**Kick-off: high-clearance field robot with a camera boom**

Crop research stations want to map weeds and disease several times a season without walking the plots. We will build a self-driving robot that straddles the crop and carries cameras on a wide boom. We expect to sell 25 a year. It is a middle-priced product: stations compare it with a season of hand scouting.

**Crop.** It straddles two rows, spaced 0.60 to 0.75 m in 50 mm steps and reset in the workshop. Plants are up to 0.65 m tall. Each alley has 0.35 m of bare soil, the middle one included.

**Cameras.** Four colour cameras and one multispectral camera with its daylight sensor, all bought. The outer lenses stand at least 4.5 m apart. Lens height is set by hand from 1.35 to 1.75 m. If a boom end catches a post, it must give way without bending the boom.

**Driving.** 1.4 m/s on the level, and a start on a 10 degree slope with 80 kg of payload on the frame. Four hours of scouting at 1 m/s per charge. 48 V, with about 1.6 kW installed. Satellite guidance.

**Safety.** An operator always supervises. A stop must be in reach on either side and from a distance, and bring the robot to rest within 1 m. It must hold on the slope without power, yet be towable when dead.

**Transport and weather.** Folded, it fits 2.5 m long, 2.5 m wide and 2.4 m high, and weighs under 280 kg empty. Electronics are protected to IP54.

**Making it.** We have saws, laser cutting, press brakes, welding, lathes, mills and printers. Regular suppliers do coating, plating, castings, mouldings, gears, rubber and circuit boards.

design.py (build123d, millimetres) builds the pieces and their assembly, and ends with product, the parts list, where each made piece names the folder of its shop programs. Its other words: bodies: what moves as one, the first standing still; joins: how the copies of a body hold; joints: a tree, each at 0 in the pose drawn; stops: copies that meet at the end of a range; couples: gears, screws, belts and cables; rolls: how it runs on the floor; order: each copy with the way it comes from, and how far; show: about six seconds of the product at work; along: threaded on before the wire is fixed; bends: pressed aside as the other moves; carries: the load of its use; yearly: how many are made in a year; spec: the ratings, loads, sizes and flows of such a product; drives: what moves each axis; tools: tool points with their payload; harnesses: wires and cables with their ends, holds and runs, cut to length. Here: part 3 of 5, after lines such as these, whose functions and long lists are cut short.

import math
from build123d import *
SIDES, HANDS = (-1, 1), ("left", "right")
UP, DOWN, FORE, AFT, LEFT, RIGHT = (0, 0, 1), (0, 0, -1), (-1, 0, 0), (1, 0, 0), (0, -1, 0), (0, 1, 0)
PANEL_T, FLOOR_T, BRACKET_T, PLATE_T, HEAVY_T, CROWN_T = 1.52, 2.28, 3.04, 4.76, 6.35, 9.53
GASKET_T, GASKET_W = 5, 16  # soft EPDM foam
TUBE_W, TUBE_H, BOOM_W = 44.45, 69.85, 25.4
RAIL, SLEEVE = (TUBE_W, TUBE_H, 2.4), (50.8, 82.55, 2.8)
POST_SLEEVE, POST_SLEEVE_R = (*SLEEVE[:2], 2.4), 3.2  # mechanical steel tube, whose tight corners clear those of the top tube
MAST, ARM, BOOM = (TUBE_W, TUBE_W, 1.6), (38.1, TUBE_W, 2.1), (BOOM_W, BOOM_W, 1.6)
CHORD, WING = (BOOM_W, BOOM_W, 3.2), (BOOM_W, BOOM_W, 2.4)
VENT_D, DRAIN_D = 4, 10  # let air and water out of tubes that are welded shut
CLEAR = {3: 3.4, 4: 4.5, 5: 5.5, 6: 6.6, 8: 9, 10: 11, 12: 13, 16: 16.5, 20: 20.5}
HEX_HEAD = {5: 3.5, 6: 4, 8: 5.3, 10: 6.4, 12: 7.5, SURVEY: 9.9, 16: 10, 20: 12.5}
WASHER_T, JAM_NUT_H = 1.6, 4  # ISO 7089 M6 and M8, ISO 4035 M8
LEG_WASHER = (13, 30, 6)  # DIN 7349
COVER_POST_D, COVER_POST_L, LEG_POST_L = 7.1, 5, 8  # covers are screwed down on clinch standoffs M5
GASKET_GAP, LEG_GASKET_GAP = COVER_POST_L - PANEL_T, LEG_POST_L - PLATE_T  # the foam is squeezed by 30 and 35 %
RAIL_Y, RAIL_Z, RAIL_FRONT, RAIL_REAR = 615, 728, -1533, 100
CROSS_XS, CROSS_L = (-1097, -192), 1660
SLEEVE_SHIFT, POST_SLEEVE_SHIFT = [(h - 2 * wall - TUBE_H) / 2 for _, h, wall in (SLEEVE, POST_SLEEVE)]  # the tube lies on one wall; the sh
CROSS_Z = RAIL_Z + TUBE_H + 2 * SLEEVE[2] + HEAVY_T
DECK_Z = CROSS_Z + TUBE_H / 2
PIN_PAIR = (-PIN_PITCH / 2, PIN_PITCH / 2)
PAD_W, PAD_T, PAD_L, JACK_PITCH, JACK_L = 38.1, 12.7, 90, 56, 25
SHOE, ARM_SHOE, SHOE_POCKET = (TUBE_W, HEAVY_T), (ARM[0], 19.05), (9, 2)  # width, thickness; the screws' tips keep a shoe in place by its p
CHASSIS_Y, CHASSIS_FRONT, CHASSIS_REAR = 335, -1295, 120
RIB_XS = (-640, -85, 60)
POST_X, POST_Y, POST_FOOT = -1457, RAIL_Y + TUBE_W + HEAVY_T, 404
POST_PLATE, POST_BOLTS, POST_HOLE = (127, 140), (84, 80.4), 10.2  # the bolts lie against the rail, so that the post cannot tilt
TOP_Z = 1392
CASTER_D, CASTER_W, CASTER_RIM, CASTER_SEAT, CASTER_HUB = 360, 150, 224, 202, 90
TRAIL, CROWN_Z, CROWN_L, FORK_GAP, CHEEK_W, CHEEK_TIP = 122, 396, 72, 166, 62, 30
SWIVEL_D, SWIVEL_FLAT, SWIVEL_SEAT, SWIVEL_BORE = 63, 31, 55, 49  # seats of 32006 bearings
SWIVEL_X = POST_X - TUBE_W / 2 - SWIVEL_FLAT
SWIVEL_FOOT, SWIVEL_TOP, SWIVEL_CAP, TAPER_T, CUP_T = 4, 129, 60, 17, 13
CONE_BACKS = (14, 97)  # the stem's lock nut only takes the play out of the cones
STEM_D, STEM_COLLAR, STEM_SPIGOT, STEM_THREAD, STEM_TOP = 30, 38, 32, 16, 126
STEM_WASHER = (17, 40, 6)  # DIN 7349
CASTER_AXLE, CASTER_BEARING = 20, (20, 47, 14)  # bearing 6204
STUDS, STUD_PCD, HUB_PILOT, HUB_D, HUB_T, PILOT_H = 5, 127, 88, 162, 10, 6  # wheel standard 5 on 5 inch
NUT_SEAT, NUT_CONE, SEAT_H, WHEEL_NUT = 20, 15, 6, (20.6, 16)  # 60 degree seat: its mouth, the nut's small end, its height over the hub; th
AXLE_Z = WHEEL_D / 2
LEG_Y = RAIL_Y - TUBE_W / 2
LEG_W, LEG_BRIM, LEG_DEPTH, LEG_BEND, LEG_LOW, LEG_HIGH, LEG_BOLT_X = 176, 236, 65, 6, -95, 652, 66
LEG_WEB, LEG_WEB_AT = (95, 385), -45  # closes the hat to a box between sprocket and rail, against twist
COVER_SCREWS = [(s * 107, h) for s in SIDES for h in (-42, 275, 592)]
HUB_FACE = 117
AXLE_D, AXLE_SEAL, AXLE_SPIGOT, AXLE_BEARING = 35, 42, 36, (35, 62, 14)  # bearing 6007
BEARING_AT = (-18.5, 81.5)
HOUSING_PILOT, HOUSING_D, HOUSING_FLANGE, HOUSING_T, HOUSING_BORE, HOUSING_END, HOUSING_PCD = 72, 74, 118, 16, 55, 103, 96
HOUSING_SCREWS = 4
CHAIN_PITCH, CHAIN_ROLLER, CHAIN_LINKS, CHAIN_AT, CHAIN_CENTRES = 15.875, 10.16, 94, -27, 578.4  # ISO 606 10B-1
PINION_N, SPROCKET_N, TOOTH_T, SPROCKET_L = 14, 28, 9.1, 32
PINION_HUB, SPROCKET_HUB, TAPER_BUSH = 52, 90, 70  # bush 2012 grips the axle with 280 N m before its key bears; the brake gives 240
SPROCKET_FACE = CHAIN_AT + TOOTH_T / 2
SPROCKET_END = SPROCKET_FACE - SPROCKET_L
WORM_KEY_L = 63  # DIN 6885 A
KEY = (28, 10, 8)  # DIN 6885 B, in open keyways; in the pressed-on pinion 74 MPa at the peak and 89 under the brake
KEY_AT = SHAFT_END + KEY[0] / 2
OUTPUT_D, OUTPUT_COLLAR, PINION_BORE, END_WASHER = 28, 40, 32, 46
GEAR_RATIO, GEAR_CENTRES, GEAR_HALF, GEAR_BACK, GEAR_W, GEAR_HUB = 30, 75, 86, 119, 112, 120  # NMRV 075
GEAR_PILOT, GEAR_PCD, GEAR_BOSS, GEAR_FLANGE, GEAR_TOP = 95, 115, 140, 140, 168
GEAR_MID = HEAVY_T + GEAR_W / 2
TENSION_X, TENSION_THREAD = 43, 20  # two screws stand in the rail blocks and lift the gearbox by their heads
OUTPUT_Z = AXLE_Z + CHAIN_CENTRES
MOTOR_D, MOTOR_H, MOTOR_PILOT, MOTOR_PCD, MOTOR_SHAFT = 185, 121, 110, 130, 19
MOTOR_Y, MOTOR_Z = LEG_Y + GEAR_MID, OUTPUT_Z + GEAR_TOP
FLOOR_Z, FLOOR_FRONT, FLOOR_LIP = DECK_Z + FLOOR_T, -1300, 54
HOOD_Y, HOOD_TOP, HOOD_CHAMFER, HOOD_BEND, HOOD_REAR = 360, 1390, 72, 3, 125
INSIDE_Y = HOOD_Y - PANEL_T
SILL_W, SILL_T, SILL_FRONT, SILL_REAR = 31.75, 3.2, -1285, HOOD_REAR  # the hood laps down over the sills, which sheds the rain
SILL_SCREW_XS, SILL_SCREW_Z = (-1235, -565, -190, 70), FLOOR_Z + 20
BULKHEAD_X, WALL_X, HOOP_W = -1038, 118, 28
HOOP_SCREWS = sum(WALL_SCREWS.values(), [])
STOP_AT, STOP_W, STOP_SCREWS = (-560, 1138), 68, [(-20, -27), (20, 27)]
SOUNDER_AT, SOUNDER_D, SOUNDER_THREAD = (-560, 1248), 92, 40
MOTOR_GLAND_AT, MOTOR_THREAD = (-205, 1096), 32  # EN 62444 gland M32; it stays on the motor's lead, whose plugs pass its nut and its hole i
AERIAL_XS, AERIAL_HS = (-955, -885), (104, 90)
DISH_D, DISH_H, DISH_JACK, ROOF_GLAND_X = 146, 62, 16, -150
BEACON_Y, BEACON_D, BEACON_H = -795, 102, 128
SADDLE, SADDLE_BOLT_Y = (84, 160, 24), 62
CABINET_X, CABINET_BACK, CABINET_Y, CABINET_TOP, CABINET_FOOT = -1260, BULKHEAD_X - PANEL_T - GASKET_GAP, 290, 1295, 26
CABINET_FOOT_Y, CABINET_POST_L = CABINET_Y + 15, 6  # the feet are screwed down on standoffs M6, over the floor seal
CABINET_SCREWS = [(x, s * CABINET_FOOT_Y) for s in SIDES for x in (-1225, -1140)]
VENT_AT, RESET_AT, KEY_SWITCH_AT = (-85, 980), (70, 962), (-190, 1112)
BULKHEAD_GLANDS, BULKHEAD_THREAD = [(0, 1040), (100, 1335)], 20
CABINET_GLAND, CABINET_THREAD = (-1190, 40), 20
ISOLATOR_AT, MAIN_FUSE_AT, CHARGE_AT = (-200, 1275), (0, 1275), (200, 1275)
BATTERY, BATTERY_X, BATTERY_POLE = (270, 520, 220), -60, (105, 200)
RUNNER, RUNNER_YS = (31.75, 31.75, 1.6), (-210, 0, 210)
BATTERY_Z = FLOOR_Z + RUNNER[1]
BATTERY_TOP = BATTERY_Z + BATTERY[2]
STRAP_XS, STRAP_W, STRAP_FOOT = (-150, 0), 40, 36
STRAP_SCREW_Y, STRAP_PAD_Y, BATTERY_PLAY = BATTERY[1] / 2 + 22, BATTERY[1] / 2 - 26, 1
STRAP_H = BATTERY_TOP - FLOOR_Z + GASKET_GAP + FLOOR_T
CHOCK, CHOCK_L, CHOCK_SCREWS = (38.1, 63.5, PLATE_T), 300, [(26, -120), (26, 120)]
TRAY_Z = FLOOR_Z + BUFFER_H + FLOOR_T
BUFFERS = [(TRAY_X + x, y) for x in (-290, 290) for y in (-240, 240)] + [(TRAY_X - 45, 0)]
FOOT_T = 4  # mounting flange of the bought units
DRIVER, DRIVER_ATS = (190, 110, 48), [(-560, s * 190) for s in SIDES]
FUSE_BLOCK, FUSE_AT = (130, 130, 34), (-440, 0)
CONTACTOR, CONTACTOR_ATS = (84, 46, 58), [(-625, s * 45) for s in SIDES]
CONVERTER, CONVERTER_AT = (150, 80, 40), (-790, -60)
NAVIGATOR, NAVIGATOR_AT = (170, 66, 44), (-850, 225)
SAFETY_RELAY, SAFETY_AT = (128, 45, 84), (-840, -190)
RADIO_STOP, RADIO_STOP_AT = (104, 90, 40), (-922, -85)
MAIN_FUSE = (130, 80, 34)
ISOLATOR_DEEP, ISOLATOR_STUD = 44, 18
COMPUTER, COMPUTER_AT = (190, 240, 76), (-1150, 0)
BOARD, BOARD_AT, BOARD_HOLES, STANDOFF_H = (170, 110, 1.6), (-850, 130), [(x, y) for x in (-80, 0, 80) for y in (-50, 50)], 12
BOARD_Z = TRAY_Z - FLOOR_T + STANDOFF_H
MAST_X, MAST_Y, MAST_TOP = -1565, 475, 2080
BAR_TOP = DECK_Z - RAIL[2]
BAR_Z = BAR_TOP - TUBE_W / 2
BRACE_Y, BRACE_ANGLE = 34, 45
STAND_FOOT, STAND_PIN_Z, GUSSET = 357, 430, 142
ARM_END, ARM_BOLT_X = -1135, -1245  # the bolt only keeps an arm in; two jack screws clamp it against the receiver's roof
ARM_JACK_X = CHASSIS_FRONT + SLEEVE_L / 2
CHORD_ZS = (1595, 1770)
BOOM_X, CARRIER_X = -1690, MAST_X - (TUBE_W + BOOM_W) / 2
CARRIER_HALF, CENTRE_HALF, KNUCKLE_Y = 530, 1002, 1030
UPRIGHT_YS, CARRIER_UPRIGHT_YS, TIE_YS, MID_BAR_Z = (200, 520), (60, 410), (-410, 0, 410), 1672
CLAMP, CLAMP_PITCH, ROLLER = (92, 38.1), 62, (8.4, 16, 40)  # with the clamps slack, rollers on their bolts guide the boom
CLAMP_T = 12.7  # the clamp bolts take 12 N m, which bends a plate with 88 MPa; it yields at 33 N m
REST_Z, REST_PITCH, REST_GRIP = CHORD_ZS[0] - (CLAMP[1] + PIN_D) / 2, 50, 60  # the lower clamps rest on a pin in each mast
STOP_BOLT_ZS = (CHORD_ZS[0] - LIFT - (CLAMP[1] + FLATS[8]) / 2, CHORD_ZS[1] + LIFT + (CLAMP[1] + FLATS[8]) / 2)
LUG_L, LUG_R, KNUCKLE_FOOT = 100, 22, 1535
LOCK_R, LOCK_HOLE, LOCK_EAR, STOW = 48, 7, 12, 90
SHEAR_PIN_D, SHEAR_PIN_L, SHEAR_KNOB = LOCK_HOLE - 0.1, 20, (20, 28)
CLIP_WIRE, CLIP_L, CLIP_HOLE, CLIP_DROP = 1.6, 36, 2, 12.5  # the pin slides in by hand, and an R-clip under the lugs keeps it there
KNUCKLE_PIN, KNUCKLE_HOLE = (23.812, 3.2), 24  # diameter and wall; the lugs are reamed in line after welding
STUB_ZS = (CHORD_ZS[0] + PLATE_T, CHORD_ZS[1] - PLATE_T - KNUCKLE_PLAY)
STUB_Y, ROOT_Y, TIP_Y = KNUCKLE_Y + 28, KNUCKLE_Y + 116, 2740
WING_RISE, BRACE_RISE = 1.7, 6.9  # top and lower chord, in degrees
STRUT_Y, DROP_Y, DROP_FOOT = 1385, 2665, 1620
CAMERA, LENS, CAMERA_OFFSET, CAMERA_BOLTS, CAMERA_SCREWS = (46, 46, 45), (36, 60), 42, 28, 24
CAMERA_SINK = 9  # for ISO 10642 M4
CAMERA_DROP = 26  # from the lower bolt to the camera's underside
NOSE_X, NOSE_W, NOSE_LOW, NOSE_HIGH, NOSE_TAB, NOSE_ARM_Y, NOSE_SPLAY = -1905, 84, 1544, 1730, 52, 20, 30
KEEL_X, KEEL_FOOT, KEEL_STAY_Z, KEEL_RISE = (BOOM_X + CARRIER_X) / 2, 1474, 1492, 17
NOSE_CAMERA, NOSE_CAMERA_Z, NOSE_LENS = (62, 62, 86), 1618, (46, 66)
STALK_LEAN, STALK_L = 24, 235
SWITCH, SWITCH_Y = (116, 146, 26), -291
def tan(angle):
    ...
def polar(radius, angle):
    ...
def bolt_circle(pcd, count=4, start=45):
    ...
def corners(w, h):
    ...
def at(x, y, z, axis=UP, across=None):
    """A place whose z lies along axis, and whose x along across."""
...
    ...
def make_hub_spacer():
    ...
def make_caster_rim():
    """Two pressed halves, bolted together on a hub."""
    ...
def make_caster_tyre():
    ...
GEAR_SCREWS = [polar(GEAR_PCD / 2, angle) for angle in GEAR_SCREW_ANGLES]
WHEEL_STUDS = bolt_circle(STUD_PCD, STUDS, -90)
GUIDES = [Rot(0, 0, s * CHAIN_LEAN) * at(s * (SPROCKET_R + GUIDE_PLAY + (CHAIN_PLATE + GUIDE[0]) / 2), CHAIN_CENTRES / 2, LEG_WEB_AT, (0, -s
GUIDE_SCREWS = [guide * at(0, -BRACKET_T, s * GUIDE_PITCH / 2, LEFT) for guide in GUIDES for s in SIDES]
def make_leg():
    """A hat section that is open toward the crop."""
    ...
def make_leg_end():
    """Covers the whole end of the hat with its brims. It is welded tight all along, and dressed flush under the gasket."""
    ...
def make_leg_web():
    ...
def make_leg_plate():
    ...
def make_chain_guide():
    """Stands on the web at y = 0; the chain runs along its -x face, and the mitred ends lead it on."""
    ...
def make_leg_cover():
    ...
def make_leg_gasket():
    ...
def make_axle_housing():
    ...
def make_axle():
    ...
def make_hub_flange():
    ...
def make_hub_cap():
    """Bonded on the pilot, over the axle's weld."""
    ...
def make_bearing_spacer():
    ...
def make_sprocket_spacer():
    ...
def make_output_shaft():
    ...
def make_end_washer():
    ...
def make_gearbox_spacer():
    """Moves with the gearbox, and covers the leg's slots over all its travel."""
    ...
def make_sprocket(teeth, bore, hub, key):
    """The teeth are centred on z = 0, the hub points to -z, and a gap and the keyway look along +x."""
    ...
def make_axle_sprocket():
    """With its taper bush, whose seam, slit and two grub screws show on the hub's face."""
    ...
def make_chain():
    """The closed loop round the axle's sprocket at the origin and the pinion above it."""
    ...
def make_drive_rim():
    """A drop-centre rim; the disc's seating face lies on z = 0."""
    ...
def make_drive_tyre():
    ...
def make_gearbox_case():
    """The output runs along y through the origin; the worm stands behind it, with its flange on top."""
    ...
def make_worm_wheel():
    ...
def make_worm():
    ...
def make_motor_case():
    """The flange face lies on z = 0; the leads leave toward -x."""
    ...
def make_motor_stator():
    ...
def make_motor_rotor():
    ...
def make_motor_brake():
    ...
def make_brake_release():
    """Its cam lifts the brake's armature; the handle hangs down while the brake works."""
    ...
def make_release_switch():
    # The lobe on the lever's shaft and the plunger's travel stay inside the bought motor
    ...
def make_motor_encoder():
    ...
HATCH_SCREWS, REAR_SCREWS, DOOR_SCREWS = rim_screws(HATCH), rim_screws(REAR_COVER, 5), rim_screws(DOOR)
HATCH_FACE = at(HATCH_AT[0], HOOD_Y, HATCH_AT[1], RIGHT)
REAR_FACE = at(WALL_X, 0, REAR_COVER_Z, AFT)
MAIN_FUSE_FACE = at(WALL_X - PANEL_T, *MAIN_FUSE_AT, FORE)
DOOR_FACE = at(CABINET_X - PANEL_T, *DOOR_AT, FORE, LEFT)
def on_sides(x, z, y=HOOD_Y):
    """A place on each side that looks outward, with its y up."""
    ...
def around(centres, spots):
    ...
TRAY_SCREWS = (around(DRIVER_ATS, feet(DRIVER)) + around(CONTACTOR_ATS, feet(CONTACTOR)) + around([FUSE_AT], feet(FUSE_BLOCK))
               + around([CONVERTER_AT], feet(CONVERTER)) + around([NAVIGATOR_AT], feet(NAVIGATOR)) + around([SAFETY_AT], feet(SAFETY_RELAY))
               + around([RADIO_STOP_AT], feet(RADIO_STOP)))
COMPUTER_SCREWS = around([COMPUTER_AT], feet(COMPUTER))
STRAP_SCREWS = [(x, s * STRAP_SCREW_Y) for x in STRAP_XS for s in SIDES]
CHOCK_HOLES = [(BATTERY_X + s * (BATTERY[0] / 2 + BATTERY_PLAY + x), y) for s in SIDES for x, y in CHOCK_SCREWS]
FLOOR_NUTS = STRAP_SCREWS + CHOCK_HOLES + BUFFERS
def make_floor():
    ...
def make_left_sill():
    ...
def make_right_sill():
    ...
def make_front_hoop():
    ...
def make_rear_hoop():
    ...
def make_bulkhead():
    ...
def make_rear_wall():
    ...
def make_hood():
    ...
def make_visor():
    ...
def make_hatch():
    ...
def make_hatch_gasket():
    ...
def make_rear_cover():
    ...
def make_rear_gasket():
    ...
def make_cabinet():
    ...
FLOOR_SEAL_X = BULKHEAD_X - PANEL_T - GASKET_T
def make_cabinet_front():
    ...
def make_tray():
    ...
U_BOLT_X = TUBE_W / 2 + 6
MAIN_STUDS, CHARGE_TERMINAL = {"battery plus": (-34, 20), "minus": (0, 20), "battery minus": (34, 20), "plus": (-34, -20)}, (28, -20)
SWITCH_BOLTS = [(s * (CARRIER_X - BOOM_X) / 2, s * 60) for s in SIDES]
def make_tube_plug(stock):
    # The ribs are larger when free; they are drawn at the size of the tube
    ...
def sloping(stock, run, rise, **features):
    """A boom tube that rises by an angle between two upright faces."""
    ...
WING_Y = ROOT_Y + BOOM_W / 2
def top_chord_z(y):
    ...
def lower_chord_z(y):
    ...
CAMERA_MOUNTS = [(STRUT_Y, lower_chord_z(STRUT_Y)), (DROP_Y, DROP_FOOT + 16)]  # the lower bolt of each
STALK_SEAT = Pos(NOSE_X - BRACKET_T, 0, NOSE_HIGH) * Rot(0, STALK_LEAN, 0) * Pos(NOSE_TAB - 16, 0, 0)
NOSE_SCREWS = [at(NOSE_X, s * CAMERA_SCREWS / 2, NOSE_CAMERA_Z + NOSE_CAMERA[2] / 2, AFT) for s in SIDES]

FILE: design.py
def make_nose_plate():
    front, (run, fall) = NOSE_X - BRACKET_T, polar(NOSE_TAB, STALK_LEAN)
    with BuildPart() as nose:
        add(folded(Plane.XZ.offset(-NOSE_W / 2), [(front + run, NOSE_HIGH - fall), (front, NOSE_HIGH), (front, NOSE_LOW)], BRACKET_T, NOSE_W, 4))
        drill(CLEAR[4], BRACKET_T, *[p * Pos(0, 0, -BRACKET_T) for p in NOSE_SCREWS])
        drill(CLEAR[8], BRACKET_T + 2, STALK_SEAT * Pos(0, 0, -BRACKET_T - 1))
    return nose.part


def make_clamp_plate():
    """A flat bar along z, whose face on the tube is y = 0."""
    with BuildPart() as bar:
        block((CLAMP[1], CLAMP_T, CLAMP[0]), (0, CLAMP_T / 2, -CLAMP[0] / 2))
        drill(CLEAR[8], CLAMP_T, *[at(0, 0, s * CLAMP_PITCH / 2, RIGHT) for s in SIDES])
    return bar.part


def lug_plate(ear, lock_holes, d):
    """The knuckle pin stands at the origin, and the chord runs along +y."""
    with BuildPart() as lug:
        with BuildSketch() as outline:
            Rectangle(2 * LUG_R, LUG_L, align=(Align.CENTER, Align.MIN))
            fillet(outline.vertices().group_by(Axis.Y)[-1], 14)
            Circle(LUG_R)
            if ear:
                add(ear)
        extrude(amount=PLATE_T / 2, both=True)
        drill(KNUCKLE_HOLE, PLATE_T, (0, 0, -PLATE_T / 2))
        drill(d, PLATE_T, *[(*polar(LOCK_R, angle), -PLATE_T / 2) for angle in lock_holes])
    return lug.part


def make_knuckle_lug():
    """The upper lugs; the keeper bolt passes through the centre's."""
    return lug_plate(None, [90], CLEAR[6])


def make_lock_lug():
    """The wing's lower lug, whose ear along -x carries the shear pin."""
    with BuildSketch() as ear:
        with Locations((-LOCK_R / 2, 0)):
            SlotCenterToCenter(LOCK_R, 2 * LOCK_EAR)
    return lug_plate(ear.sketch, [180], LOCK_HOLE)


def make_lock_sector():
    """The centre's lower lug, with a hole for the spread wing and one for the stowed."""
    rim = LOCK_R + LOCK_EAR
    with BuildSketch() as sector:
        Circle(rim)
        with Locations((LOCK_EAR, LOCK_EAR)):
            Rectangle(2 * rim, 2 * rim, align=Align.MAX, mode=Mode.INTERSECT)
        fillet(sector.vertices(), 8)
    return lug_plate(sector.sketch, [180, 180 + STOW], LOCK_HOLE)


SHEAR_PIN_CONTOUR = steps(-SHEAR_PIN_L, (SHEAR_PIN_D, 0), (SHEAR_KNOB[0] - 8, 10), SHEAR_KNOB)


def make_shear_pin():
    with BuildPart() as pin:
        add(shaft(SHEAR_PIN_CONTOUR))
        drill(CLIP_HOLE, LOCK_HOLE, at(-LOCK_HOLE / 2, 0, -CLIP_DROP, AFT))
    return pin.part


KNUCKLE_TOP = CHORD_ZS[1] + BOOM_W / 2 + PLATE_T


def make_knuckle_pin():
    return round_tube(KNUCKLE_PIN, KNUCKLE_FOOT, KNUCKLE_TOP + PLATE_T + 4)


def make_knuckle_flag():
    """Welded round the pin's top; the keeper bolt holds it down on the top chord, which lies along +x."""
    with BuildPart() as flag:
        with BuildSketch():
            with Locations((LOCK_R / 2, 0)):
                SlotCenterToCenter(LOCK_R, 2 * LUG_R - 6)
            Circle(KNUCKLE_HOLE / 2, mode=Mode.SUBTRACT)
        extrude(amount=PLATE_T)
        drill(CLEAR[6], PLATE_T, (LOCK_R, 0))
    return flag.part


def make_wing_stub():
    return tube(WING, STUB_Y, ROOT_Y - BOOM_W / 2)


def make_wing_root():
    return tube(WING, STUB_ZS[0] - BOOM_W / 2 - 3, STUB_ZS[1] + BOOM_W / 2 + 3)


def drained(chord):
    """A wing tube with a hole in its underside at the low end."""
    with BuildPart() as bar:
        add(chord)
        drill(VENT_D, WING[2], at(0, -BOOM_W / 2, 30, RIGHT))
    return bar.part


def make_wing_chord():
    return drained(tube(WING, 0, TIP_Y - WING_Y, mitres=(WING_RISE, 0)))


def make_wing_brace():
    return drained(sloping(WING, DROP_Y - BOOM_W / 2 - WING_Y, BRACE_RISE, across=[((STRUT_Y - WING_Y) / polar(1, BRACE_RISE)[0], CLEAR[6])]))


def make_wing_strut():
    low, high = lower_chord_z(STRUT_Y) + BOOM_W / 2 / polar(1, BRACE_RISE)[0], top_chord_z(STRUT_Y) - BOOM_W / 2
    return tube(BOOM, low, high, mitres=(BRACE_RISE, WING_RISE), across=[(CAMERA_MOUNTS[0][1] + CAMERA_BOLTS, CLEAR[6])])


def make_wing_drop():
    return tube(BOOM, DROP_FOOT, top_chord_z(DROP_Y) - BOOM_W / 2, mitres=(0, WING_RISE), across=[(CAMERA_MOUNTS[1][1] + z, CLEAR[6]) for z in (0, CAMERA_BOLTS)])


def make_camera_plate(side):
    """The lower bolt is the origin, y is up and +z the face on the boom; the camera hangs inboard."""
    with BuildPart() as bracket:
        block((CAMERA_OFFSET + CAMERA[1] / 2 + 15, CAMERA_BOLTS + CAMERA_DROP + 12, PLATE_T), (-side * (CAMERA_OFFSET + CAMERA[1] / 2 - 15) / 2, (CAMERA_BOLTS + 12 - CAMERA_DROP) / 2), radius=6)
        drill(CLEAR[6], PLATE_T, (0, 0), (0, CAMERA_BOLTS))
        with Locations(*[(-side * CAMERA_OFFSET + s * CAMERA_SCREWS / 2, CAMERA[2] / 2 - CAMERA_DROP, PLATE_T) for s in SIDES]):
            CounterSinkHole(CLEAR[4] / 2, CAMERA_SINK / 2, counter_sink_angle=90)
    return bracket.part


def make_left_camera_plate():
    return make_camera_plate(-1)


def make_right_camera_plate():
    return make_camera_plate(1)


# Where the copies stand. Of pieces that both sides have, the left ones come first.

FLIP = Rot(180, 0, 0)
HERE = [Location()]


def each_of(frames, *offsets):
    return [frame * (offset if isinstance(offset, Location) else Pos(offset)) for frame in frames for offset in offsets]


def level(spots, z, flip=False):
    return [Pos(x, y, z) * (FLIP if flip else Location()) for x, y in spots]


def up(z, flip=False):
    return level([(0, 0)], z, flip)[0]


def nuts(bolts, grip):
    return each_of(bolts, up(-grip, True))


def lengthwise(y, z):
    return at(0, y, z, AFT)


def crosswise(x, z, s=1, y=0, rise=0):
    return at(x, y, z, (0, s * polar(1, rise)[0], polar(1, rise)[1]), (-s, 0, 0))


def keyed(floor, middle):
    return at(floor, 0, middle, AFT, UP)


def jacks(frames, y):
    return each_of(frames, *[at(0, y, s * JACK_PITCH / 2, RIGHT) for s in SIDES])


def knuckle(s, way, z):
    """The place of a lug whose chord runs inboard (way -1) or outboard."""
    return at(BOOM_X, s * KNUCKLE_Y, z, (0, 0, s * way))


RAIL_SLEEVES = [at(x, s * RAIL_Y, RAIL_Z, (-s, 0, 0), (0, s, 0)) for s in SIDES for x in CROSS_XS]
CROSS_SLEEVES = [crosswise(x, CROSS_Z, y=s * RAIL_Y) for s in SIDES for x in CROSS_XS]
POST_SLEEVES = [crosswise(POST_X, TOP_Z, y=s * POST_Y) for s in SIDES]
SLEEVES = RAIL_SLEEVES + CROSS_SLEEVES + POST_SLEEVES
RECEIVERS = [at(ARM_JACK_X, s * CHASSIS_Y, CROSS_Z, FORE, RIGHT) for s in SIDES]
SHOES, ARM_SHOES = each_of(SLEEVES, (0, TUBE_H / 2)), each_of(RECEIVERS, (0, CROSS_Z - BAR_Z + TUBE_W / 2))
SLEEVE_PADS, POST_PADS = each_of(RAIL_SLEEVES + CROSS_SLEEVES, (0, SLEEVE[1] / 2 + SLEEVE_SHIFT)), each_of(POST_SLEEVES, (0, POST_SLEEVE[1] / 2 + POST_SLEEVE_SHIFT))
ARM_PADS = each_of(RECEIVERS, (0, TUBE_H / 2))
PADS = SLEEVE_PADS + POST_PADS + ARM_PADS
TENSIONERS = [(k * TENSION_X, s * RAIL_Y) for s in SIDES for k in SIDES]
CLAMPS = [at(MAST_X + TUBE_W / 2, s * MAST_Y, z, AFT) for s in SIDES for z in CHORD_ZS]
POST_CLAMPS = on_sides(POST_X, RAIL_Z, RAIL_Y)
SWIVELS = [Pos(SWIVEL_X, s * POST_Y, CROWN_Z) for s in SIDES]
CASTERS = on_sides(SWIVEL_X + TRAIL, CASTER_D / 2, POST_Y)
LEGS = on_sides(0, AXLE_Z, LEG_Y)
AXLES = each_of(LEGS, Rot(0, 0, 90))  # the keyways look up
OUTPUTS = each_of(AXLES, (CHAIN_CENTRES, 0, 0))
MOTORS = [Pos(GEAR_CENTRES, s * MOTOR_Y, MOTOR_Z) for s in SIDES]
MOTOR_PIECES = ("Motor case", "Motor stator", "Motor rotor", "Motor brake", "Brake release", "Release switch", "Motor encoder")
SADDLE_SEAT = Pos(POST_X, 0, TOP_Z + TUBE_H / 2)
BEACON = [Pos(POST_X, BEACON_Y, TOP_Z + TUBE_H / 2) * Rot(0, 0, -45)]
COVER_TOP, DOOR_TOP, LEG_COVER_TOP = GASKET_GAP + PANEL_T, GASKET_GAP + FLOOR_T, -LEG_DEPTH - LEG_GASKET_GAP - FLOOR_T
SQUEEZED = up((GASKET_GAP - GASKET_T) / 2)  # gaskets are drawn at their free thickness, in the middle of their gap
DOOR_X = CABINET_X - PANEL_T - DOOR_TOP
MOUNTS = [at(BOOM_X - BOOM_W / 2 - PLATE_T, s * y, z, AFT) for s in SIDES for y, z in CAMERA_MOUNTS]
CAMERAS = [Pos(BOOM_X - BOOM_W / 2 - PLATE_T - CAMERA[0] / 2, s * (y - CAMERA_OFFSET), z - CAMERA_DROP) for s in SIDES for y, z in CAMERA_MOUNTS]
NOSE = [Pos(NOSE_X - BRACKET_T - NOSE_CAMERA[0] / 2, 0, NOSE_CAMERA_Z)]
SWITCH_SEAT = Pos(KEEL_X, SWITCH_Y, CHORD_ZS[0] + BOOM_W / 2)
LUG_GAP = (BOOM_W + PLATE_T) / 2
CEILING = HOOD_TOP - PANEL_T
POLES = [at(BATTERY_X + BATTERY_POLE[0], s * BATTERY_POLE[1], BATTERY_TOP, UP, (0, -s, 0)) for s in SIDES]  # each stud's x is the way its lead leaves
FUSE_POLES = {name: at(*(MAIN_FUSE_FACE * Pos(*spot, MAIN_FUSE[2])).position, FORE, LEFT if name == "plus" else DOWN) for name, spot in MAIN_STUDS.items()}
ISOLATOR_POLES = [at(WALL_X - PANEL_T - ISOLATOR_DEEP, ISOLATOR_AT[0] + s * ISOLATOR_STUD, ISOLATOR_AT[1], FORE, way) for s, way in zip(SIDES, (DOWN, RIGHT))]
TIE_MOUNTS = {  # the copy that each sticks on, and its place
    "left brake": ("Tray-1", at(-692, -25, TRAY_Z, UP, RIGHT)), "left lane": ("Tray-1", at(-540, -110, TRAY_Z)), "right lane": ("Tray-1", at(-540, 110, TRAY_Z)),
    "bulkhead": ("Bulkhead-1", at(BULKHEAD_X, 100, 1150, AFT, UP)),
    "right wall": ("Hood-1", at(-640, INSIDE_Y, 1060, LEFT, UP)), "right roof": ("Hood-1", at(-640, 220, CEILING, DOWN, RIGHT)), "left roof": ("Hood-1", at(-640, -220, CEILING, DOWN, RIGHT)),
    "roof": ("Hood-1", at(-440, 120, CEILING, DOWN)), "boom": ("Visor-1", at(-1305, 40, CEILING, DOWN)), "visor": ("Visor-1", at(-1260, 110, CEILING, DOWN)),
    "left wall": ("Hood-1", at(-640, -INSIDE_Y, 1270, RIGHT, UP)),
    **{name: ("Battery strap-1", Pos(STRAP_XS[0], y, FLOOR_Z + STRAP_H)) for name, y in (("plus", -40), ("minus", 20), ("charge", 150))},
    **{f"floor {n}": ("Floor-1", Pos(x, 292, FLOOR_Z)) for n, x in enumerate((-360, -620), 1)},
    **{f"top tube {n}": ("Top tube-1", at(POST_X + TUBE_W / 2, y, TOP_Z + 20, AFT)) for n, y in enumerate((-130, -285, -440), 1)},  # inboard of the sleeve at the narrowest track
    **{f"{hand} leg": (f"Leg-{n}", at(-LEG_W / 2, s * (LEG_Y - LEG_DEPTH / 2), 930, FORE, UP)) for n, s, hand in zip((1, 2), SIDES, HANDS)}}

PLACES = {
    "Cross tube": [crosswise(x, CROSS_Z) for x in CROSS_XS],
    **{name: [lengthwise(s * CHASSIS_Y, CROSS_Z) for s in SIDES] for name in ("Chassis rail", "Receiver", "Chassis tail")},
    "Floor rib": [crosswise(x, DECK_Z - BOOM_W / 2) for x in RIB_XS],
    **{f"{hand.title()} sill": [at((SILL_FRONT + SILL_REAR) / 2, s * INSIDE_Y, FLOOR_Z, (-s, 0, 0), (0, -s, 0))] for s, hand in zip(SIDES, HANDS)},
    "Side rail": [at(0, s * RAIL_Y, RAIL_Z, AFT, (0, -s, 0)) for s in SIDES],
    "Rail block": [at(k * LEG_BOLT_X, s * RAIL_Y, RAIL_Z, (0, -k, 0), (k, 0, 0)) for s in SIDES for k in SIDES],
    "Tension screw": level(TENSIONERS, OUTPUT_Z - GEAR_HALF - HEX_HEAD[8]),
    "Tension nut": level(TENSIONERS, RAIL_Z + TUBE_H / 2),
    "Top tube": [crosswise(POST_X, TOP_Z)],
    "Rail plug": [at(RAIL_FRONT, s * RAIL_Y, RAIL_Z, FORE) for s in SIDES],
    "Sleeve": RAIL_SLEEVES + CROSS_SLEEVES,
    "Post sleeve": POST_SLEEVES,
    "Sleeve plate": [Pos(x, s * RAIL_Y, RAIL_Z + TUBE_H / 2 + SLEEVE[2]) for s in SIDES for x in CROSS_XS],
    "Sleeve shoe": SHOES,
    "Arm shoe": ARM_SHOES,
    "Jack pad": SLEEVE_PADS + ARM_PADS,
    "Post pad": POST_PADS,
    "Jack screw": jacks(SHOES, SHOE[1] - SHOE_POCKET[1] + JACK_L) + jacks(ARM_SHOES, ARM_SHOE[1] - SHOE_POCKET[1] + JACK_L),
    "Jam nut": jacks(PADS, PAD_T),
    "Track pin": each_of(RAIL_SLEEVES, *[at(SLEEVE[0] / 2, 0, z, AFT, UP) for z in PIN_PAIR]) + each_of(CROSS_SLEEVES + POST_SLEEVES, *[at(SLEEVE[0] / 2, 0, z, AFT, DOWN) for z in PIN_PAIR]),
    "Post": [Pos(POST_X, s * POST_Y, 0) for s in SIDES],
    "Post plate": each_of(POST_CLAMPS, up(TUBE_W / 2)),
    "Back plate": each_of(POST_CLAMPS, up(-TUBE_W / 2, True)),
    "Post bolt": each_of(POST_CLAMPS, *level(corners(*POST_BOLTS), TUBE_W / 2 + HEAVY_T)),

    "Swivel housing": SWIVELS,
    "Swivel cap": each_of(SWIVELS, up(SWIVEL_TOP)),
    "Swivel seal": each_of(SWIVELS, up(SWIVEL_FOOT + 1)),
    **dict.fromkeys(("Swivel cup", "Swivel cone"), each_of(SWIVELS, up(CONE_BACKS[0] + TAPER_T, True), up(CONE_BACKS[1] - TAPER_T))),
    "Stem": SWIVELS,
    "Stem washer": each_of(SWIVELS, up(CONE_BACKS[1])),
    "Stem nut": each_of(SWIVELS, up(CONE_BACKS[1] + STEM_WASHER[2])),
    "Fork crown": each_of(SWIVELS, up(-CROWN_T)),
    "Fork cheek": each_of(SWIVELS, *[at(0, s * (FORK_GAP + HEAVY_T) / 2, 0, LEFT) for s in SIDES]),
    "Caster rim": CASTERS,
    "Caster tyre": CASTERS,
    **dict.fromkeys(("Caster bearing outer", "Caster bearing inner"), each_of(CASTERS, *[up(s * (CASTER_HUB / 2 - CASTER_BEARING[2]), s < 0) for s in SIDES])),
    "Hub spacer": each_of(CASTERS, up(CASTER_BEARING[2] - CASTER_HUB / 2)),
    "Wheel spacer": each_of(CASTERS, *[up(s * CASTER_HUB / 2, s < 0) for s in SIDES]),
    "Caster bolt": each_of(CASTERS, up(-FORK_GAP / 2 - HEAVY_T, True)),

    **dict.fromkeys(("Leg", "Axle housing", "Hub flange"), LEGS),
    "Leg end": each_of(LEGS, *[at(0, y, 0, LEFT) for y in (LEG_LOW + PLATE_T, LEG_HIGH)]),
    "Leg gasket": each_of(LEGS, up(-LEG_DEPTH - (LEG_GASKET_GAP + GASKET_T) / 2)),
    "Leg cover": each_of(LEGS, up(LEG_COVER_TOP)),
    "Leg cover screw": each_of(LEGS, *level(COVER_SCREWS, LEG_COVER_TOP, True)),
    "Leg standoff": each_of(LEGS, *level(COVER_SCREWS, PLATE_T - LEG_DEPTH, True)),
    "Leg web": each_of(LEGS, (0, sum(LEG_WEB) / 2, LEG_WEB_AT - BRACKET_T)),
    "Chain guide": each_of(LEGS, *GUIDES),
    "Guide screw": each_of(LEGS, *GUIDE_SCREWS),
    "Leg plate": each_of(LEGS, (0, RAIL_Z - AXLE_Z, -PLATE_T - CROWN_T)),
    "Leg washer": each_of(LEGS, *[Pos(s * LEG_BOLT_X, RAIL_Z - AXLE_Z, TUBE_W) * Rot(0, 0, 90) for s in SIDES]),
    "Housing screw": each_of(LEGS, *level(bolt_circle(HOUSING_PCD, HOUSING_SCREWS), -PLATE_T, True)),
    **dict.fromkeys(("Axle bearing outer", "Axle bearing inner"), each_of(LEGS, up(BEARING_AT[0] + AXLE_BEARING[2], True), up(BEARING_AT[1]))),
    "Axle seal": each_of(LEGS, up(HOUSING_END, True)),
    "Bearing spacer": each_of(LEGS, up(BEARING_AT[0] + AXLE_BEARING[2])),
    "Sprocket spacer": each_of(LEGS, up(SPROCKET_FACE)),
    "Axle": AXLES,
    "Axle key": each_of(AXLES, keyed(AXLE_D / 2 - 5, KEY_AT)),
    "Axle sprocket": each_of(AXLES, up(CHAIN_AT)),
    "Chain": each_of(LEGS, up(CHAIN_AT)),
    "Output shaft": OUTPUTS,
    "Pinion key": each_of(OUTPUTS, keyed(PINION_BORE / 2 - 5, KEY_AT)),
    "Output key": each_of(OUTPUTS, keyed(OUTPUT_D / 2 - 4, GEAR_MID)),
    "Drive sprocket": each_of(OUTPUTS, up(CHAIN_AT)),
    "End washer": each_of(LEGS, *level([(0, 0), (0, CHAIN_CENTRES)], SPROCKET_END, True), (0, CHAIN_CENTRES, GEAR_MID + GEAR_HUB / 2)),
    "Gearbox spacer": each_of(LEGS, (0, CHAIN_CENTRES)),
    "Gearbox case": [Pos(0, s * MOTOR_Y, OUTPUT_Z) for s in SIDES],
    "Worm wheel": each_of(OUTPUTS, up(GEAR_MID)),
    "Worm": each_of(MOTORS, up(-GEAR_TOP)),
    "Gearbox washer": each_of(LEGS, *level(around([(0, CHAIN_CENTRES)], GEAR_SCREWS), -PLATE_T, True)),
    **dict.fromkeys(MOTOR_PIECES, MOTORS),
    "Motor key": each_of(MOTORS, keyed(MOTOR_SHAFT / 2 - 3.5, -28)),
    "Motor bolt": each_of(MOTORS, *level(bolt_circle(MOTOR_PCD), -10, True)),
    "Wheel stud": each_of(LEGS, *level(WHEEL_STUDS, HUB_FACE - HUB_T, True)),
    "Wheel nut": each_of(LEGS, *level(WHEEL_STUDS, HUB_FACE + SEAT_H - (NUT_SEAT - NUT_CONE) / 2 / tan(30))),
    "Hub cap": each_of(LEGS, up(HUB_FACE + PILOT_H)),
    "Drive rim": each_of(LEGS, up(HUB_FACE)),
    "Drive tyre": [at(0, s * (LEG_Y + HUB_FACE), AXLE_Z, RIGHT) for s in SIDES],

    **dict.fromkeys(("Floor", "Bulkhead", "Rear wall", "Front hoop", "Rear hoop", "Hood", "Visor", "Cabinet", "Cabinet front", "Tray", "Nose plate"), HERE),
    "Hood screw": [p for x in SILL_SCREW_XS for p in on_sides(x, SILL_SCREW_Z)],
    "Hoop screw": [p for spot in HOOP_SCREWS for p in on_sides(*spot)],
    "Hatch standoff": each_of([HATCH_FACE], *level(HATCH_SCREWS, -PANEL_T)),
    "Hatch gasket": [HATCH_FACE * SQUEEZED],
    "Hatch": [HATCH_FACE * up(GASKET_GAP)],
    "Hatch screw": each_of([HATCH_FACE], *level(HATCH_SCREWS, COVER_TOP)),
    "Rear standoff": each_of([REAR_FACE], *level(REAR_SCREWS, -PANEL_T)),
    "Rear gasket": [REAR_FACE * SQUEEZED],
    "Rear cover": [REAR_FACE * up(GASKET_GAP)],
    "Rear screw": each_of([REAR_FACE], *level(REAR_SCREWS, COVER_TOP)),
    "Door standoff": each_of([DOOR_FACE], *level(DOOR_SCREWS, -PANEL_T)),

    "Door gasket": [DOOR_FACE * SQUEEZED],
    "Cabinet door": [DOOR_FACE * up(GASKET_GAP)],
    "Door screw": each_of([DOOR_FACE], *level(DOOR_SCREWS, DOOR_TOP)),
    "Cabinet standoff": level(CABINET_SCREWS, DECK_Z),
    "Cabinet screw": level(CABINET_SCREWS, DECK_Z + CABINET_POST_L + PANEL_T),
    "Floor clinch nut": level(FLOOR_NUTS, DECK_Z, True),
    "Cabinet seal": [at(BULKHEAD_X - PANEL_T, 0, FLOOR_Z, FORE, LEFT)],
    "Floor seal": [at(FLOOR_SEAL_X, 0, FLOOR_Z, UP, RIGHT)],
    "Hoop seal": [Pos(x - HOOP_W, 0, 0) for x in (BULKHEAD_X, WALL_X)],
    "Bulkhead gland": [at(BULKHEAD_X, y, z, AFT) for y, z in BULKHEAD_GLANDS],
    "Cabinet gland": [Pos(*CABINET_GLAND, CABINET_TOP)],
    "Battery": [Pos(BATTERY_X, 0, BATTERY_Z)],
    "Battery runner": [lengthwise(y, FLOOR_Z + RUNNER[1] / 2) for y in RUNNER_YS],
    "Battery strap": [Pos(x, 0, FLOOR_Z) for x in STRAP_XS],
    "Battery chock": [at(BATTERY_X + s * (BATTERY[0] / 2 + BATTERY_PLAY), 0, FLOOR_Z, (0, -s, 0), (s, 0, 0)) for s in SIDES],
    "Chock screw": level(CHOCK_HOLES, FLOOR_Z + CHOCK[2]),
    "Strap pad": [Pos(x, s * STRAP_PAD_Y, BATTERY_TOP + GASKET_GAP) * FLIP for x in STRAP_XS for s in SIDES],
    "Strap screw": level(STRAP_SCREWS, FLOOR_Z + FLOOR_T),
    "Buffer": level(BUFFERS, FLOOR_Z),
    "Tray nut": level(BUFFERS, TRAY_Z),
    "Motor driver": level(DRIVER_ATS, TRAY_Z),
    "Contactor": level(CONTACTOR_ATS, TRAY_Z),
    "Fuse block": level([FUSE_AT], TRAY_Z),
    "Converter": level([CONVERTER_AT], TRAY_Z),
    "Navigator": level([NAVIGATOR_AT], TRAY_Z),
    "Safety relay": level([SAFETY_AT], TRAY_Z),
    "Radio stop": level([RADIO_STOP_AT], TRAY_Z),
    "Plus boot": [POLES[0], FUSE_POLES["battery plus"], FUSE_POLES["plus"], *ISOLATOR_POLES],
    "Minus boot": [POLES[1], FUSE_POLES["battery minus"], FUSE_POLES["minus"]],
    "Main fuse": [MAIN_FUSE_FACE],
    "Main fuse screw": each_of([MAIN_FUSE_FACE], *level(feet(MAIN_FUSE), -PANEL_T, True)),
    "Unit screw": level(TRAY_SCREWS, TRAY_Z + FOOT_T),
    "Computer": level([COMPUTER_AT], FLOOR_Z),
    "Computer screw": level(COMPUTER_SCREWS, FLOOR_Z + FOOT_T),
    "Control board": level([BOARD_AT], BOARD_Z),
    "Standoff": level(around([BOARD_AT], BOARD_HOLES), TRAY_Z - FLOOR_T),
    "Board screw": level(around([BOARD_AT], BOARD_HOLES), BOARD_Z + BOARD[2]),
    "Isolator": [at(WALL_X, *ISOLATOR_AT, AFT)],
    "Isolator nut": [at(WALL_X, *ISOLATOR_AT, AFT)],
    "Charge socket": [at(WALL_X, *CHARGE_AT, AFT)],
    "Reset button": [at(DOOR_X, *RESET_AT, FORE)],
    "Vent": [at(DOOR_X, *VENT_AT, FORE)],
    "Key switch": [at(CABINET_X - PANEL_T, *KEY_SWITCH_AT, FORE)],
    **dict.fromkeys(("Stop base", "Stop lid", "Stop head"), on_sides(*STOP_AT)),
    "Stop screw": each_of(on_sides(*STOP_AT), *level(STOP_SCREWS, -PANEL_T, True)),
    "Sounder": on_sides(*SOUNDER_AT),
    "Motor gland": on_sides(*MOTOR_GLAND_AT),
    "Roof gland": [Pos(ROOF_GLAND_X, 0, HOOD_TOP)],
    "Radio aerial": [Pos(AERIAL_XS[0], 0, HOOD_TOP)],
    "Data aerial": [Pos(AERIAL_XS[1], 0, HOOD_TOP)],
    "Satellite antenna": [at(0, 0, HOOD_TOP, UP, FORE), SADDLE_SEAT * up(SADDLE[2])],
    **dict.fromkeys(("Bonded seal ring", "Bonded seal lip"), [at(0, 0, CEILING, DOWN)]),
    "Roof antenna bolt": [at(0, 0, CEILING - BONDED_SEAL_T, DOWN)],
    "Saddle antenna bolt": [SADDLE_SEAT * up(12, True)],
    "Antenna saddle": [SADDLE_SEAT],
    "U-bolt": [Pos(POST_X, s * SADDLE_BOLT_Y, TOP_Z - TUBE_H / 2) for s in SIDES],
    "Saddle washer": each_of([SADDLE_SEAT], *level(corners(2 * U_BOLT_X, 2 * SADDLE_BOLT_Y), SADDLE[2])),
    "Tie mount": [place for _, place in TIE_MOUNTS.values()],
    "Beacon base": BEACON,
    "Beacon lens": BEACON,
    "Beacon screw": nuts(BEACON, RAIL[2]),

    "Mast bar": [crosswise(MAST_X, BAR_Z)],
    "Mast": [Pos(MAST_X, s * MAST_Y, 0) for s in SIDES],
    "Mast brace": [crosswise(MAST_X, BAR_TOP, s, s * BRACE_Y, BRACE_ANGLE) for s in SIDES],
    "Stand tube": [Pos(MAST_X, 0, 0)],
    "Stand pin": [at(MAST_X, -TUBE_W / 2, STAND_PIN_Z, LEFT)],
    "Gusset": [at(MAST_X, s * TUBE_W / 2, BAR_TOP - TUBE_W, (s, 0, 0), (0, s, 0)) for s in SIDES],
    "Mast arm": [lengthwise(s * CHASSIS_Y, BAR_Z) for s in SIDES],
    "Arm bolt": on_sides(ARM_BOLT_X, BAR_Z, CHASSIS_Y + TUBE_W / 2),
    "Tube plug": [Pos(MAST_X, s * MAST_Y, MAST_TOP) for s in SIDES] + on_sides(MAST_X, BAR_Z, MAST_Y + TUBE_W / 2),
    "Stop bolt": [at(MAST_X + TUBE_W / 2, s * MAST_Y, z, AFT) for s in SIDES for z in STOP_BOLT_ZS],
    "Rest pin": [at(MAST_X - TUBE_W / 2 + REST_GRIP, s * MAST_Y, REST_Z, AFT) for s in SIDES],

    "Bottom chord": [crosswise(BOOM_X, CHORD_ZS[0])],
    "Top chord": [crosswise(BOOM_X, CHORD_ZS[1])],
    "Carrier chord": [crosswise(CARRIER_X, z) for z in CHORD_ZS],
    "Boom upright": [Pos(x, s * y, 0) for x, ys in ((BOOM_X, UPRIGHT_YS), (CARRIER_X, CARRIER_UPRIGHT_YS)) for s in SIDES for y in ys],
    "Boom tie": [lengthwise(y, z) for z in CHORD_ZS for y in TIE_YS],
    "Mid bar": [crosswise(BOOM_X, MID_BAR_Z, y=s * sum(UPRIGHT_YS) / 2) for s in SIDES],
    "Keel post": [Pos(KEEL_X, 0, 0)],
    "Keel stay": [Pos(KEEL_X - BOOM_W / 2, 0, KEEL_STAY_Z) * Rot(0, KEEL_RISE, 0) * at(0, 0, 0, FORE, LEFT)],
    "Nose arm": [Pos(NOSE_X, s * NOSE_ARM_Y, CHORD_ZS[0]) * Rot(0, 0, s * NOSE_SPLAY) * at(0, 0, 0, AFT, (0, 0, -s)) for s in SIDES],
    "Clamp plate": each_of(CLAMPS + nuts(CLAMPS, TUBE_W + BOOM_W), at(0, 0, 0, AFT)),  # behind the mast, and under the nuts
    "Clamp bolt": each_of(CLAMPS, *[(s * CLAMP_PITCH / 2, 0, CLAMP_T) for s in SIDES]),
    "Knuckle lug": [knuckle(s, way, zs[1] + LUG_GAP) for s in SIDES for way, zs in zip(SIDES, (CHORD_ZS, STUB_ZS))],
    "Lock sector": [knuckle(s, -1, CHORD_ZS[0] - LUG_GAP) for s in SIDES],
    "Lock lug": [knuckle(s, 1, STUB_ZS[0] - LUG_GAP) for s in SIDES],
    "Knuckle pin": [Pos(BOOM_X, s * KNUCKLE_Y, 0) for s in SIDES],
    "Knuckle flag": [at(BOOM_X, s * KNUCKLE_Y, KNUCKLE_TOP, UP, (0, -s, 0)) for s in SIDES],
    "Keeper bolt": [Pos(BOOM_X, s * (KNUCKLE_Y - LOCK_R), KNUCKLE_TOP + PLATE_T) for s in SIDES],
    "Shear pin": [Pos(BOOM_X - LOCK_R, s * KNUCKLE_Y, STUB_ZS[0] - BOOM_W / 2) for s in SIDES],
    "Wing stub": [crosswise(BOOM_X, z, s) for s in SIDES for z in STUB_ZS],
    "Wing root": [Pos(BOOM_X, s * ROOT_Y, 0) for s in SIDES],
    "Wing chord": [crosswise(BOOM_X, STUB_ZS[1], s, s * WING_Y, WING_RISE) for s in SIDES],
    "Wing brace": [crosswise(BOOM_X, STUB_ZS[0], s, s * WING_Y, BRACE_RISE) for s in SIDES],
    "Wing strut": [at(BOOM_X, s * STRUT_Y, 0, UP, (s, 0, 0)) for s in SIDES],
    "Wing drop": [at(BOOM_X, s * DROP_Y, 0, UP, (s, 0, 0)) for s in SIDES],
    "Left camera plate": MOUNTS[:2],
    "Right camera plate": MOUNTS[2:],
    "Camera bolt": each_of(MOUNTS, *level([(0, 0), (0, CAMERA_BOLTS)], 0, True)),
    "Wing camera": CAMERAS,
    "Wing lens": CAMERAS,
    "Camera screw": each_of(CAMERAS, *[at(CAMERA[0] / 2 + PLATE_T, s * CAMERA_SCREWS / 2, CAMERA[2] / 2, AFT) for s in SIDES]),
    "Nose camera": NOSE,
    "Nose lens": NOSE,
    "Nose screw": NOSE_SCREWS,
    "Daylight sensor": [STALK_SEAT],
    "Network switch": [SWITCH_SEAT],
    "Switch screw": [SWITCH_SEAT * Pos(spot) * up(-stock[2], True) for spot, stock in zip(SWITCH_BOLTS, (CHORD, WING))],
    "Switch nut": each_of([SWITCH_SEAT], *level(SWITCH_BOLTS, SWITCH[2])),
}
PLACES["Hoop standoff"] = each_of(PLACES["Hoop screw"], up(-PANEL_T - COVER_POST_L))
PLACES["End screw"] = each_of(PLACES["End washer"], up(PLATE_T))
PLACES["Leg bolt"] = each_of(PLACES["Leg washer"], up(LEG_WASHER[2]))
PLACES["Gearbox screw"] = each_of(PLACES["Gearbox washer"], up(WASHER_T))
PLACES["Saddle nut"] = each_of(PLACES["Saddle washer"], up(WASHER_T))
PLACES["Clamp roller"] = each_of(PLACES["Clamp bolt"], up(-CLAMP_T, True))
PLACES["Lock clip"] = each_of(PLACES["Shear pin"], up(-CLIP_DROP))

# Each nut, the piece that it sits on, and the thickness between them
for nut_name, bolt_name, grip_length in (
        ("Post nut", "Post bolt", TUBE_W + 2 * HEAVY_T), ("Caster nut", "Caster bolt", FORK_GAP + 2 * HEAVY_T),
        ("Main fuse nut", "Main fuse screw", PANEL_T + FOOT_T), ("Sill clinch nut", "Hood screw", PANEL_T + SILL_T),
        ("Tray clinch nut", "Unit screw", FOOT_T + FLOOR_T), ("Computer clinch nut", "Computer screw", FOOT_T + FLOOR_T),
        ("Charge socket nut", "Charge socket", PANEL_T), ("Reset nut", "Reset button", FLOOR_T), ("Vent nut", "Vent", FLOOR_T), ("Key switch nut", "Key switch", PANEL_T),
        ("Sounder nut", "Sounder", PANEL_T), ("Motor gland nut", "Motor gland", PANEL_T), ("Roof gland nut", "Roof gland", PANEL_T), ("Bulkhead gland nut", "Bulkhead gland", PANEL_T),
        ("Radio aerial nut", "Radio aerial", PANEL_T), ("Data aerial nut", "Data aerial", PANEL_T), ("Cabinet gland nut", "Cabinet gland", PANEL_T),
        ("Arm nut", "Arm bolt", TUBE_W), ("Stop nut", "Stop bolt", TUBE_W), ("Clamp nut", "Clamp bolt", 2 * CLAMP_T + TUBE_W + BOOM_W),
        ("Keeper nut", "Keeper bolt", 2 * PLATE_T + BOOM_W),
        ("Camera nut", "Camera bolt", PLATE_T + BOOM_W), ("Sensor nut", "Daylight sensor", BRACKET_T)):
    PLACES[nut_name] = nuts(PLACES[bolt_name], grip_length)


def placed(name, piece):
    return [place * piece for place in PLACES[name]]


if __name__ == "__main__":
    assembly = Compound(children=[
        *placed("Cross tube", make_cross_tube()),  # Cross tube
        *placed("Chassis rail", make_chassis_rail()),  # Chassis rail
        *placed("Receiver", make_receiver()),  # Receiver
        *placed("Chassis tail", make_chassis_tail()),  # Chassis tail
        *placed("Floor rib", make_floor_rib()),  # Floor rib
        *placed("Left sill", make_left_sill()),  # Left sill
        *placed("Right sill", make_right_sill()),  # Right sill
        *placed("Side rail", make_side_rail()),  # Side rail
        *placed("Rail block", make_rail_block()),  # Rail block
        *placed("Tension screw", make_hex_bolt(8, 60)),  # Tension screw
        *placed("Tension nut", make_plain_nut(8, JAM_NUT_H)),  # Tension nut
        *placed("Top tube", make_top_tube()),  # Top tube
        *placed("Rail plug", make_tube_plug(RAIL)),  # Rail plug
        *placed("Sleeve", make_sleeve()),  # Sleeve
        *placed("Post sleeve", make_post_sleeve()),  # Post sleeve
        *placed("Sleeve plate", make_sleeve_plate()),  # Sleeve plate
        *placed("Sleeve shoe", make_sleeve_shoe()),  # Sleeve shoe
        *placed("Arm shoe", make_arm_shoe()),  # Arm shoe
        *placed("Jack pad", make_jack_pad()),  # Jack pad
        *placed("Post pad", make_post_pad()),  # Post pad
        *placed("Jack screw", make_hex_bolt(8, JACK_L)),  # Jack screw
        *placed("Jam nut", make_plain_nut(8, JAM_NUT_H)),  # Jam nut
        *placed("Track pin", make_detent_pin(SLEEVE[0])),  # Track pin
        *placed("Post", make_post()),  # Post
        *placed("Post plate", make_post_plate()),  # Post plate
        *placed("Back plate", make_back_plate()),  # Back plate
        *placed("Post bolt", make_hex_bolt(10, 70)),  # Post bolt
        *placed("Swivel housing", make_swivel_housing()),  # Swivel housing
        *placed("Swivel cap", make_swivel_cap()),  # Swivel cap
        *placed("Swivel seal", make_shaft_seal(STEM_COLLAR, SWIVEL_SEAT)),  # Swivel seal
        *placed("Swivel cup", make_taper_cup()),  # Swivel cup
        *placed("Swivel cone", make_taper_cone()),  # Swivel cone
        *placed("Stem", make_stem()),  # Stem
        *placed("Stem washer", ring(*STEM_WASHER[:2], 0, STEM_WASHER[2])),  # Stem washer
        *placed("Stem nut", make_nut(16)),  # Stem nut
        *placed("Fork crown", make_fork_crown()),  # Fork crown
        *placed("Fork cheek", make_fork_cheek()),  # Fork cheek
        *placed("Caster rim", make_caster_rim()),  # Caster rim
        *placed("Caster tyre", make_caster_tyre()),  # Caster tyre
        *placed("Caster bearing outer", make_outer_ring(CASTER_BEARING)),  # Caster bearing outer
        *placed("Caster bearing inner", make_inner_ring(CASTER_BEARING)),  # Caster bearing inner
        *placed("Hub spacer", make_hub_spacer()),  # Hub spacer
        *placed("Wheel spacer", make_wheel_spacer()),  # Wheel spacer
        *placed("Caster bolt", make_hex_bolt(CASTER_AXLE, 210)),  # Caster bolt
        *placed("Leg", make_leg()),  # Leg
        *placed("Axle housing", make_axle_housing()),  # Axle housing
        *placed("Hub flange", make_hub_flange()),  # Hub flange
        *placed("Leg end", make_leg_end()),  # Leg end
        *placed("Leg gasket", make_leg_gasket()),  # Leg gasket
        *placed("Leg cover", make_leg_cover()),  # Leg cover
        *placed("Leg cover screw", make_button_screw(5, 10)),  # Leg cover screw
        *placed("Leg standoff", ring(5, COVER_POST_D, 0, LEG_POST_L)),  # Leg standoff
        *placed("Leg web", make_leg_web()),  # Leg web
        *placed("Chain guide", make_chain_guide()),  # Chain guide
        *placed("Guide screw", make_tapping_screw(4.8, 19)),  # Guide screw
        *placed("Leg plate", make_leg_plate()),  # Leg plate
        *placed("Leg washer", ring(*LEG_WASHER[:2], 0, LEG_WASHER[2])),  # Leg washer
        *placed("Leg bolt", make_hex_bolt(12, 65)),  # Leg bolt
        *placed("Housing screw", make_cap_screw(8, 20)),  # Housing screw
        *placed("Axle bearing outer", make_outer_ring(AXLE_BEARING)),  # Axle bearing outer
        *placed("Axle bearing inner", make_inner_ring(AXLE_BEARING)),  # Axle bearing inner
        *placed("Axle seal", make_shaft_seal(AXLE_SEAL, AXLE_BEARING[1])),  # Axle seal
        *placed("Bearing spacer", make_bearing_spacer()),  # Bearing spacer
        *placed("Sprocket spacer", make_sprocket_spacer()),  # Sprocket spacer
        *placed("Axle", make_axle()),  # Axle
        *placed("Axle key", make_sprocket_key()),  # Axle key
        *placed("Axle sprocket", make_axle_sprocket()),  # Axle sprocket
        *placed("Chain", make_chain()),  # Chain
        *placed("Output shaft", make_output_shaft()),  # Output shaft
        *placed("Pinion key", make_sprocket_key()),  # Pinion key
        *placed("Output key", make_key(8, 7, WORM_KEY_L)),  # Output key
        *placed("Drive sprocket", make_sprocket(PINION_N, PINION_BORE, PINION_HUB, KEY[1])),  # Drive sprocket
        *placed("End washer", make_end_washer()),  # End washer
        *placed("Gearbox spacer", make_gearbox_spacer()),  # Gearbox spacer
        *placed("Gearbox case", make_gearbox_case()),  # Gearbox case
        *placed("Worm wheel", make_worm_wheel()),  # Worm wheel
        *placed("Worm", make_worm()),  # Worm
        *placed("Gearbox washer", ring(8.4, 16, 0, WASHER_T)),  # Gearbox washer
        *placed("Motor case", make_motor_case()),  # Motor case
        *placed("Motor stator", make_motor_stator()),  # Motor stator
        *placed("Motor rotor", make_motor_rotor()),  # Motor rotor
        *placed("Motor brake", make_motor_brake()),  # Motor brake
        *placed("Brake release", make_brake_release()),  # Brake release
        *placed("Release switch", make_release_switch()),  # Release switch
        *placed("Motor encoder", make_motor_encoder()),  # Motor encoder
        *placed("Motor key", make_key(6, 6, 28)),  # Motor key
        *placed("Motor bolt", make_hex_bolt(8, 20)),  # Motor bolt
        *placed("Wheel stud", make_wheel_stud()),  # Wheel stud
        *placed("Hub cap", make_hub_cap()),  # Hub cap
        *placed("Drive rim", make_drive_rim()),  # Drive rim
        *placed("Drive tyre", make_drive_tyre()),  # Drive tyre
        *placed("Floor", make_floor()),  # Floor
        *placed("Bulkhead", make_bulkhead()),  # Bulkhead
        *placed("Rear wall", make_rear_wall()),  # Rear wall
        *placed("Front hoop", make_front_hoop()),  # Front hoop
        *placed("Rear hoop", make_rear_hoop()),  # Rear hoop
        *placed("Hood", make_hood()),  # Hood
        *placed("Visor", make_visor()),  # Visor
        *placed("Cabinet", make_cabinet()),  # Cabinet
        *placed("Cabinet front", make_cabinet_front()),  # Cabinet front
        *placed("Tray", make_tray()),  # Tray
        *placed("Nose plate", make_nose_plate()),  # Nose plate
        *placed("Hood screw", make_button_screw(6, 12)),  # Hood screw
        *placed("Hoop screw", make_button_screw(6, 12)),  # Hoop screw
        *placed("Hatch standoff", ring(5, COVER_POST_D, 0, COVER_POST_L)),  # Hatch standoff
        *placed("Hatch gasket", make_hatch_gasket()),  # Hatch gasket
        *placed("Hatch", make_hatch()),  # Hatch
        *placed("Hatch screw", make_button_screw(5, 8)),  # Hatch screw
        *placed("Rear standoff", ring(5, COVER_POST_D, 0, COVER_POST_L)),  # Rear standoff
        *placed("Rear gasket", make_rear_gasket()),  # Rear gasket
        *placed("Rear cover", make_rear_cover()),  # Rear cover
        *placed("Rear screw", make_button_screw(5, 8)),  # Rear screw
        *placed("Door standoff", ring(5, COVER_POST_D, 0, COVER_POST_L)),  # Door standoff
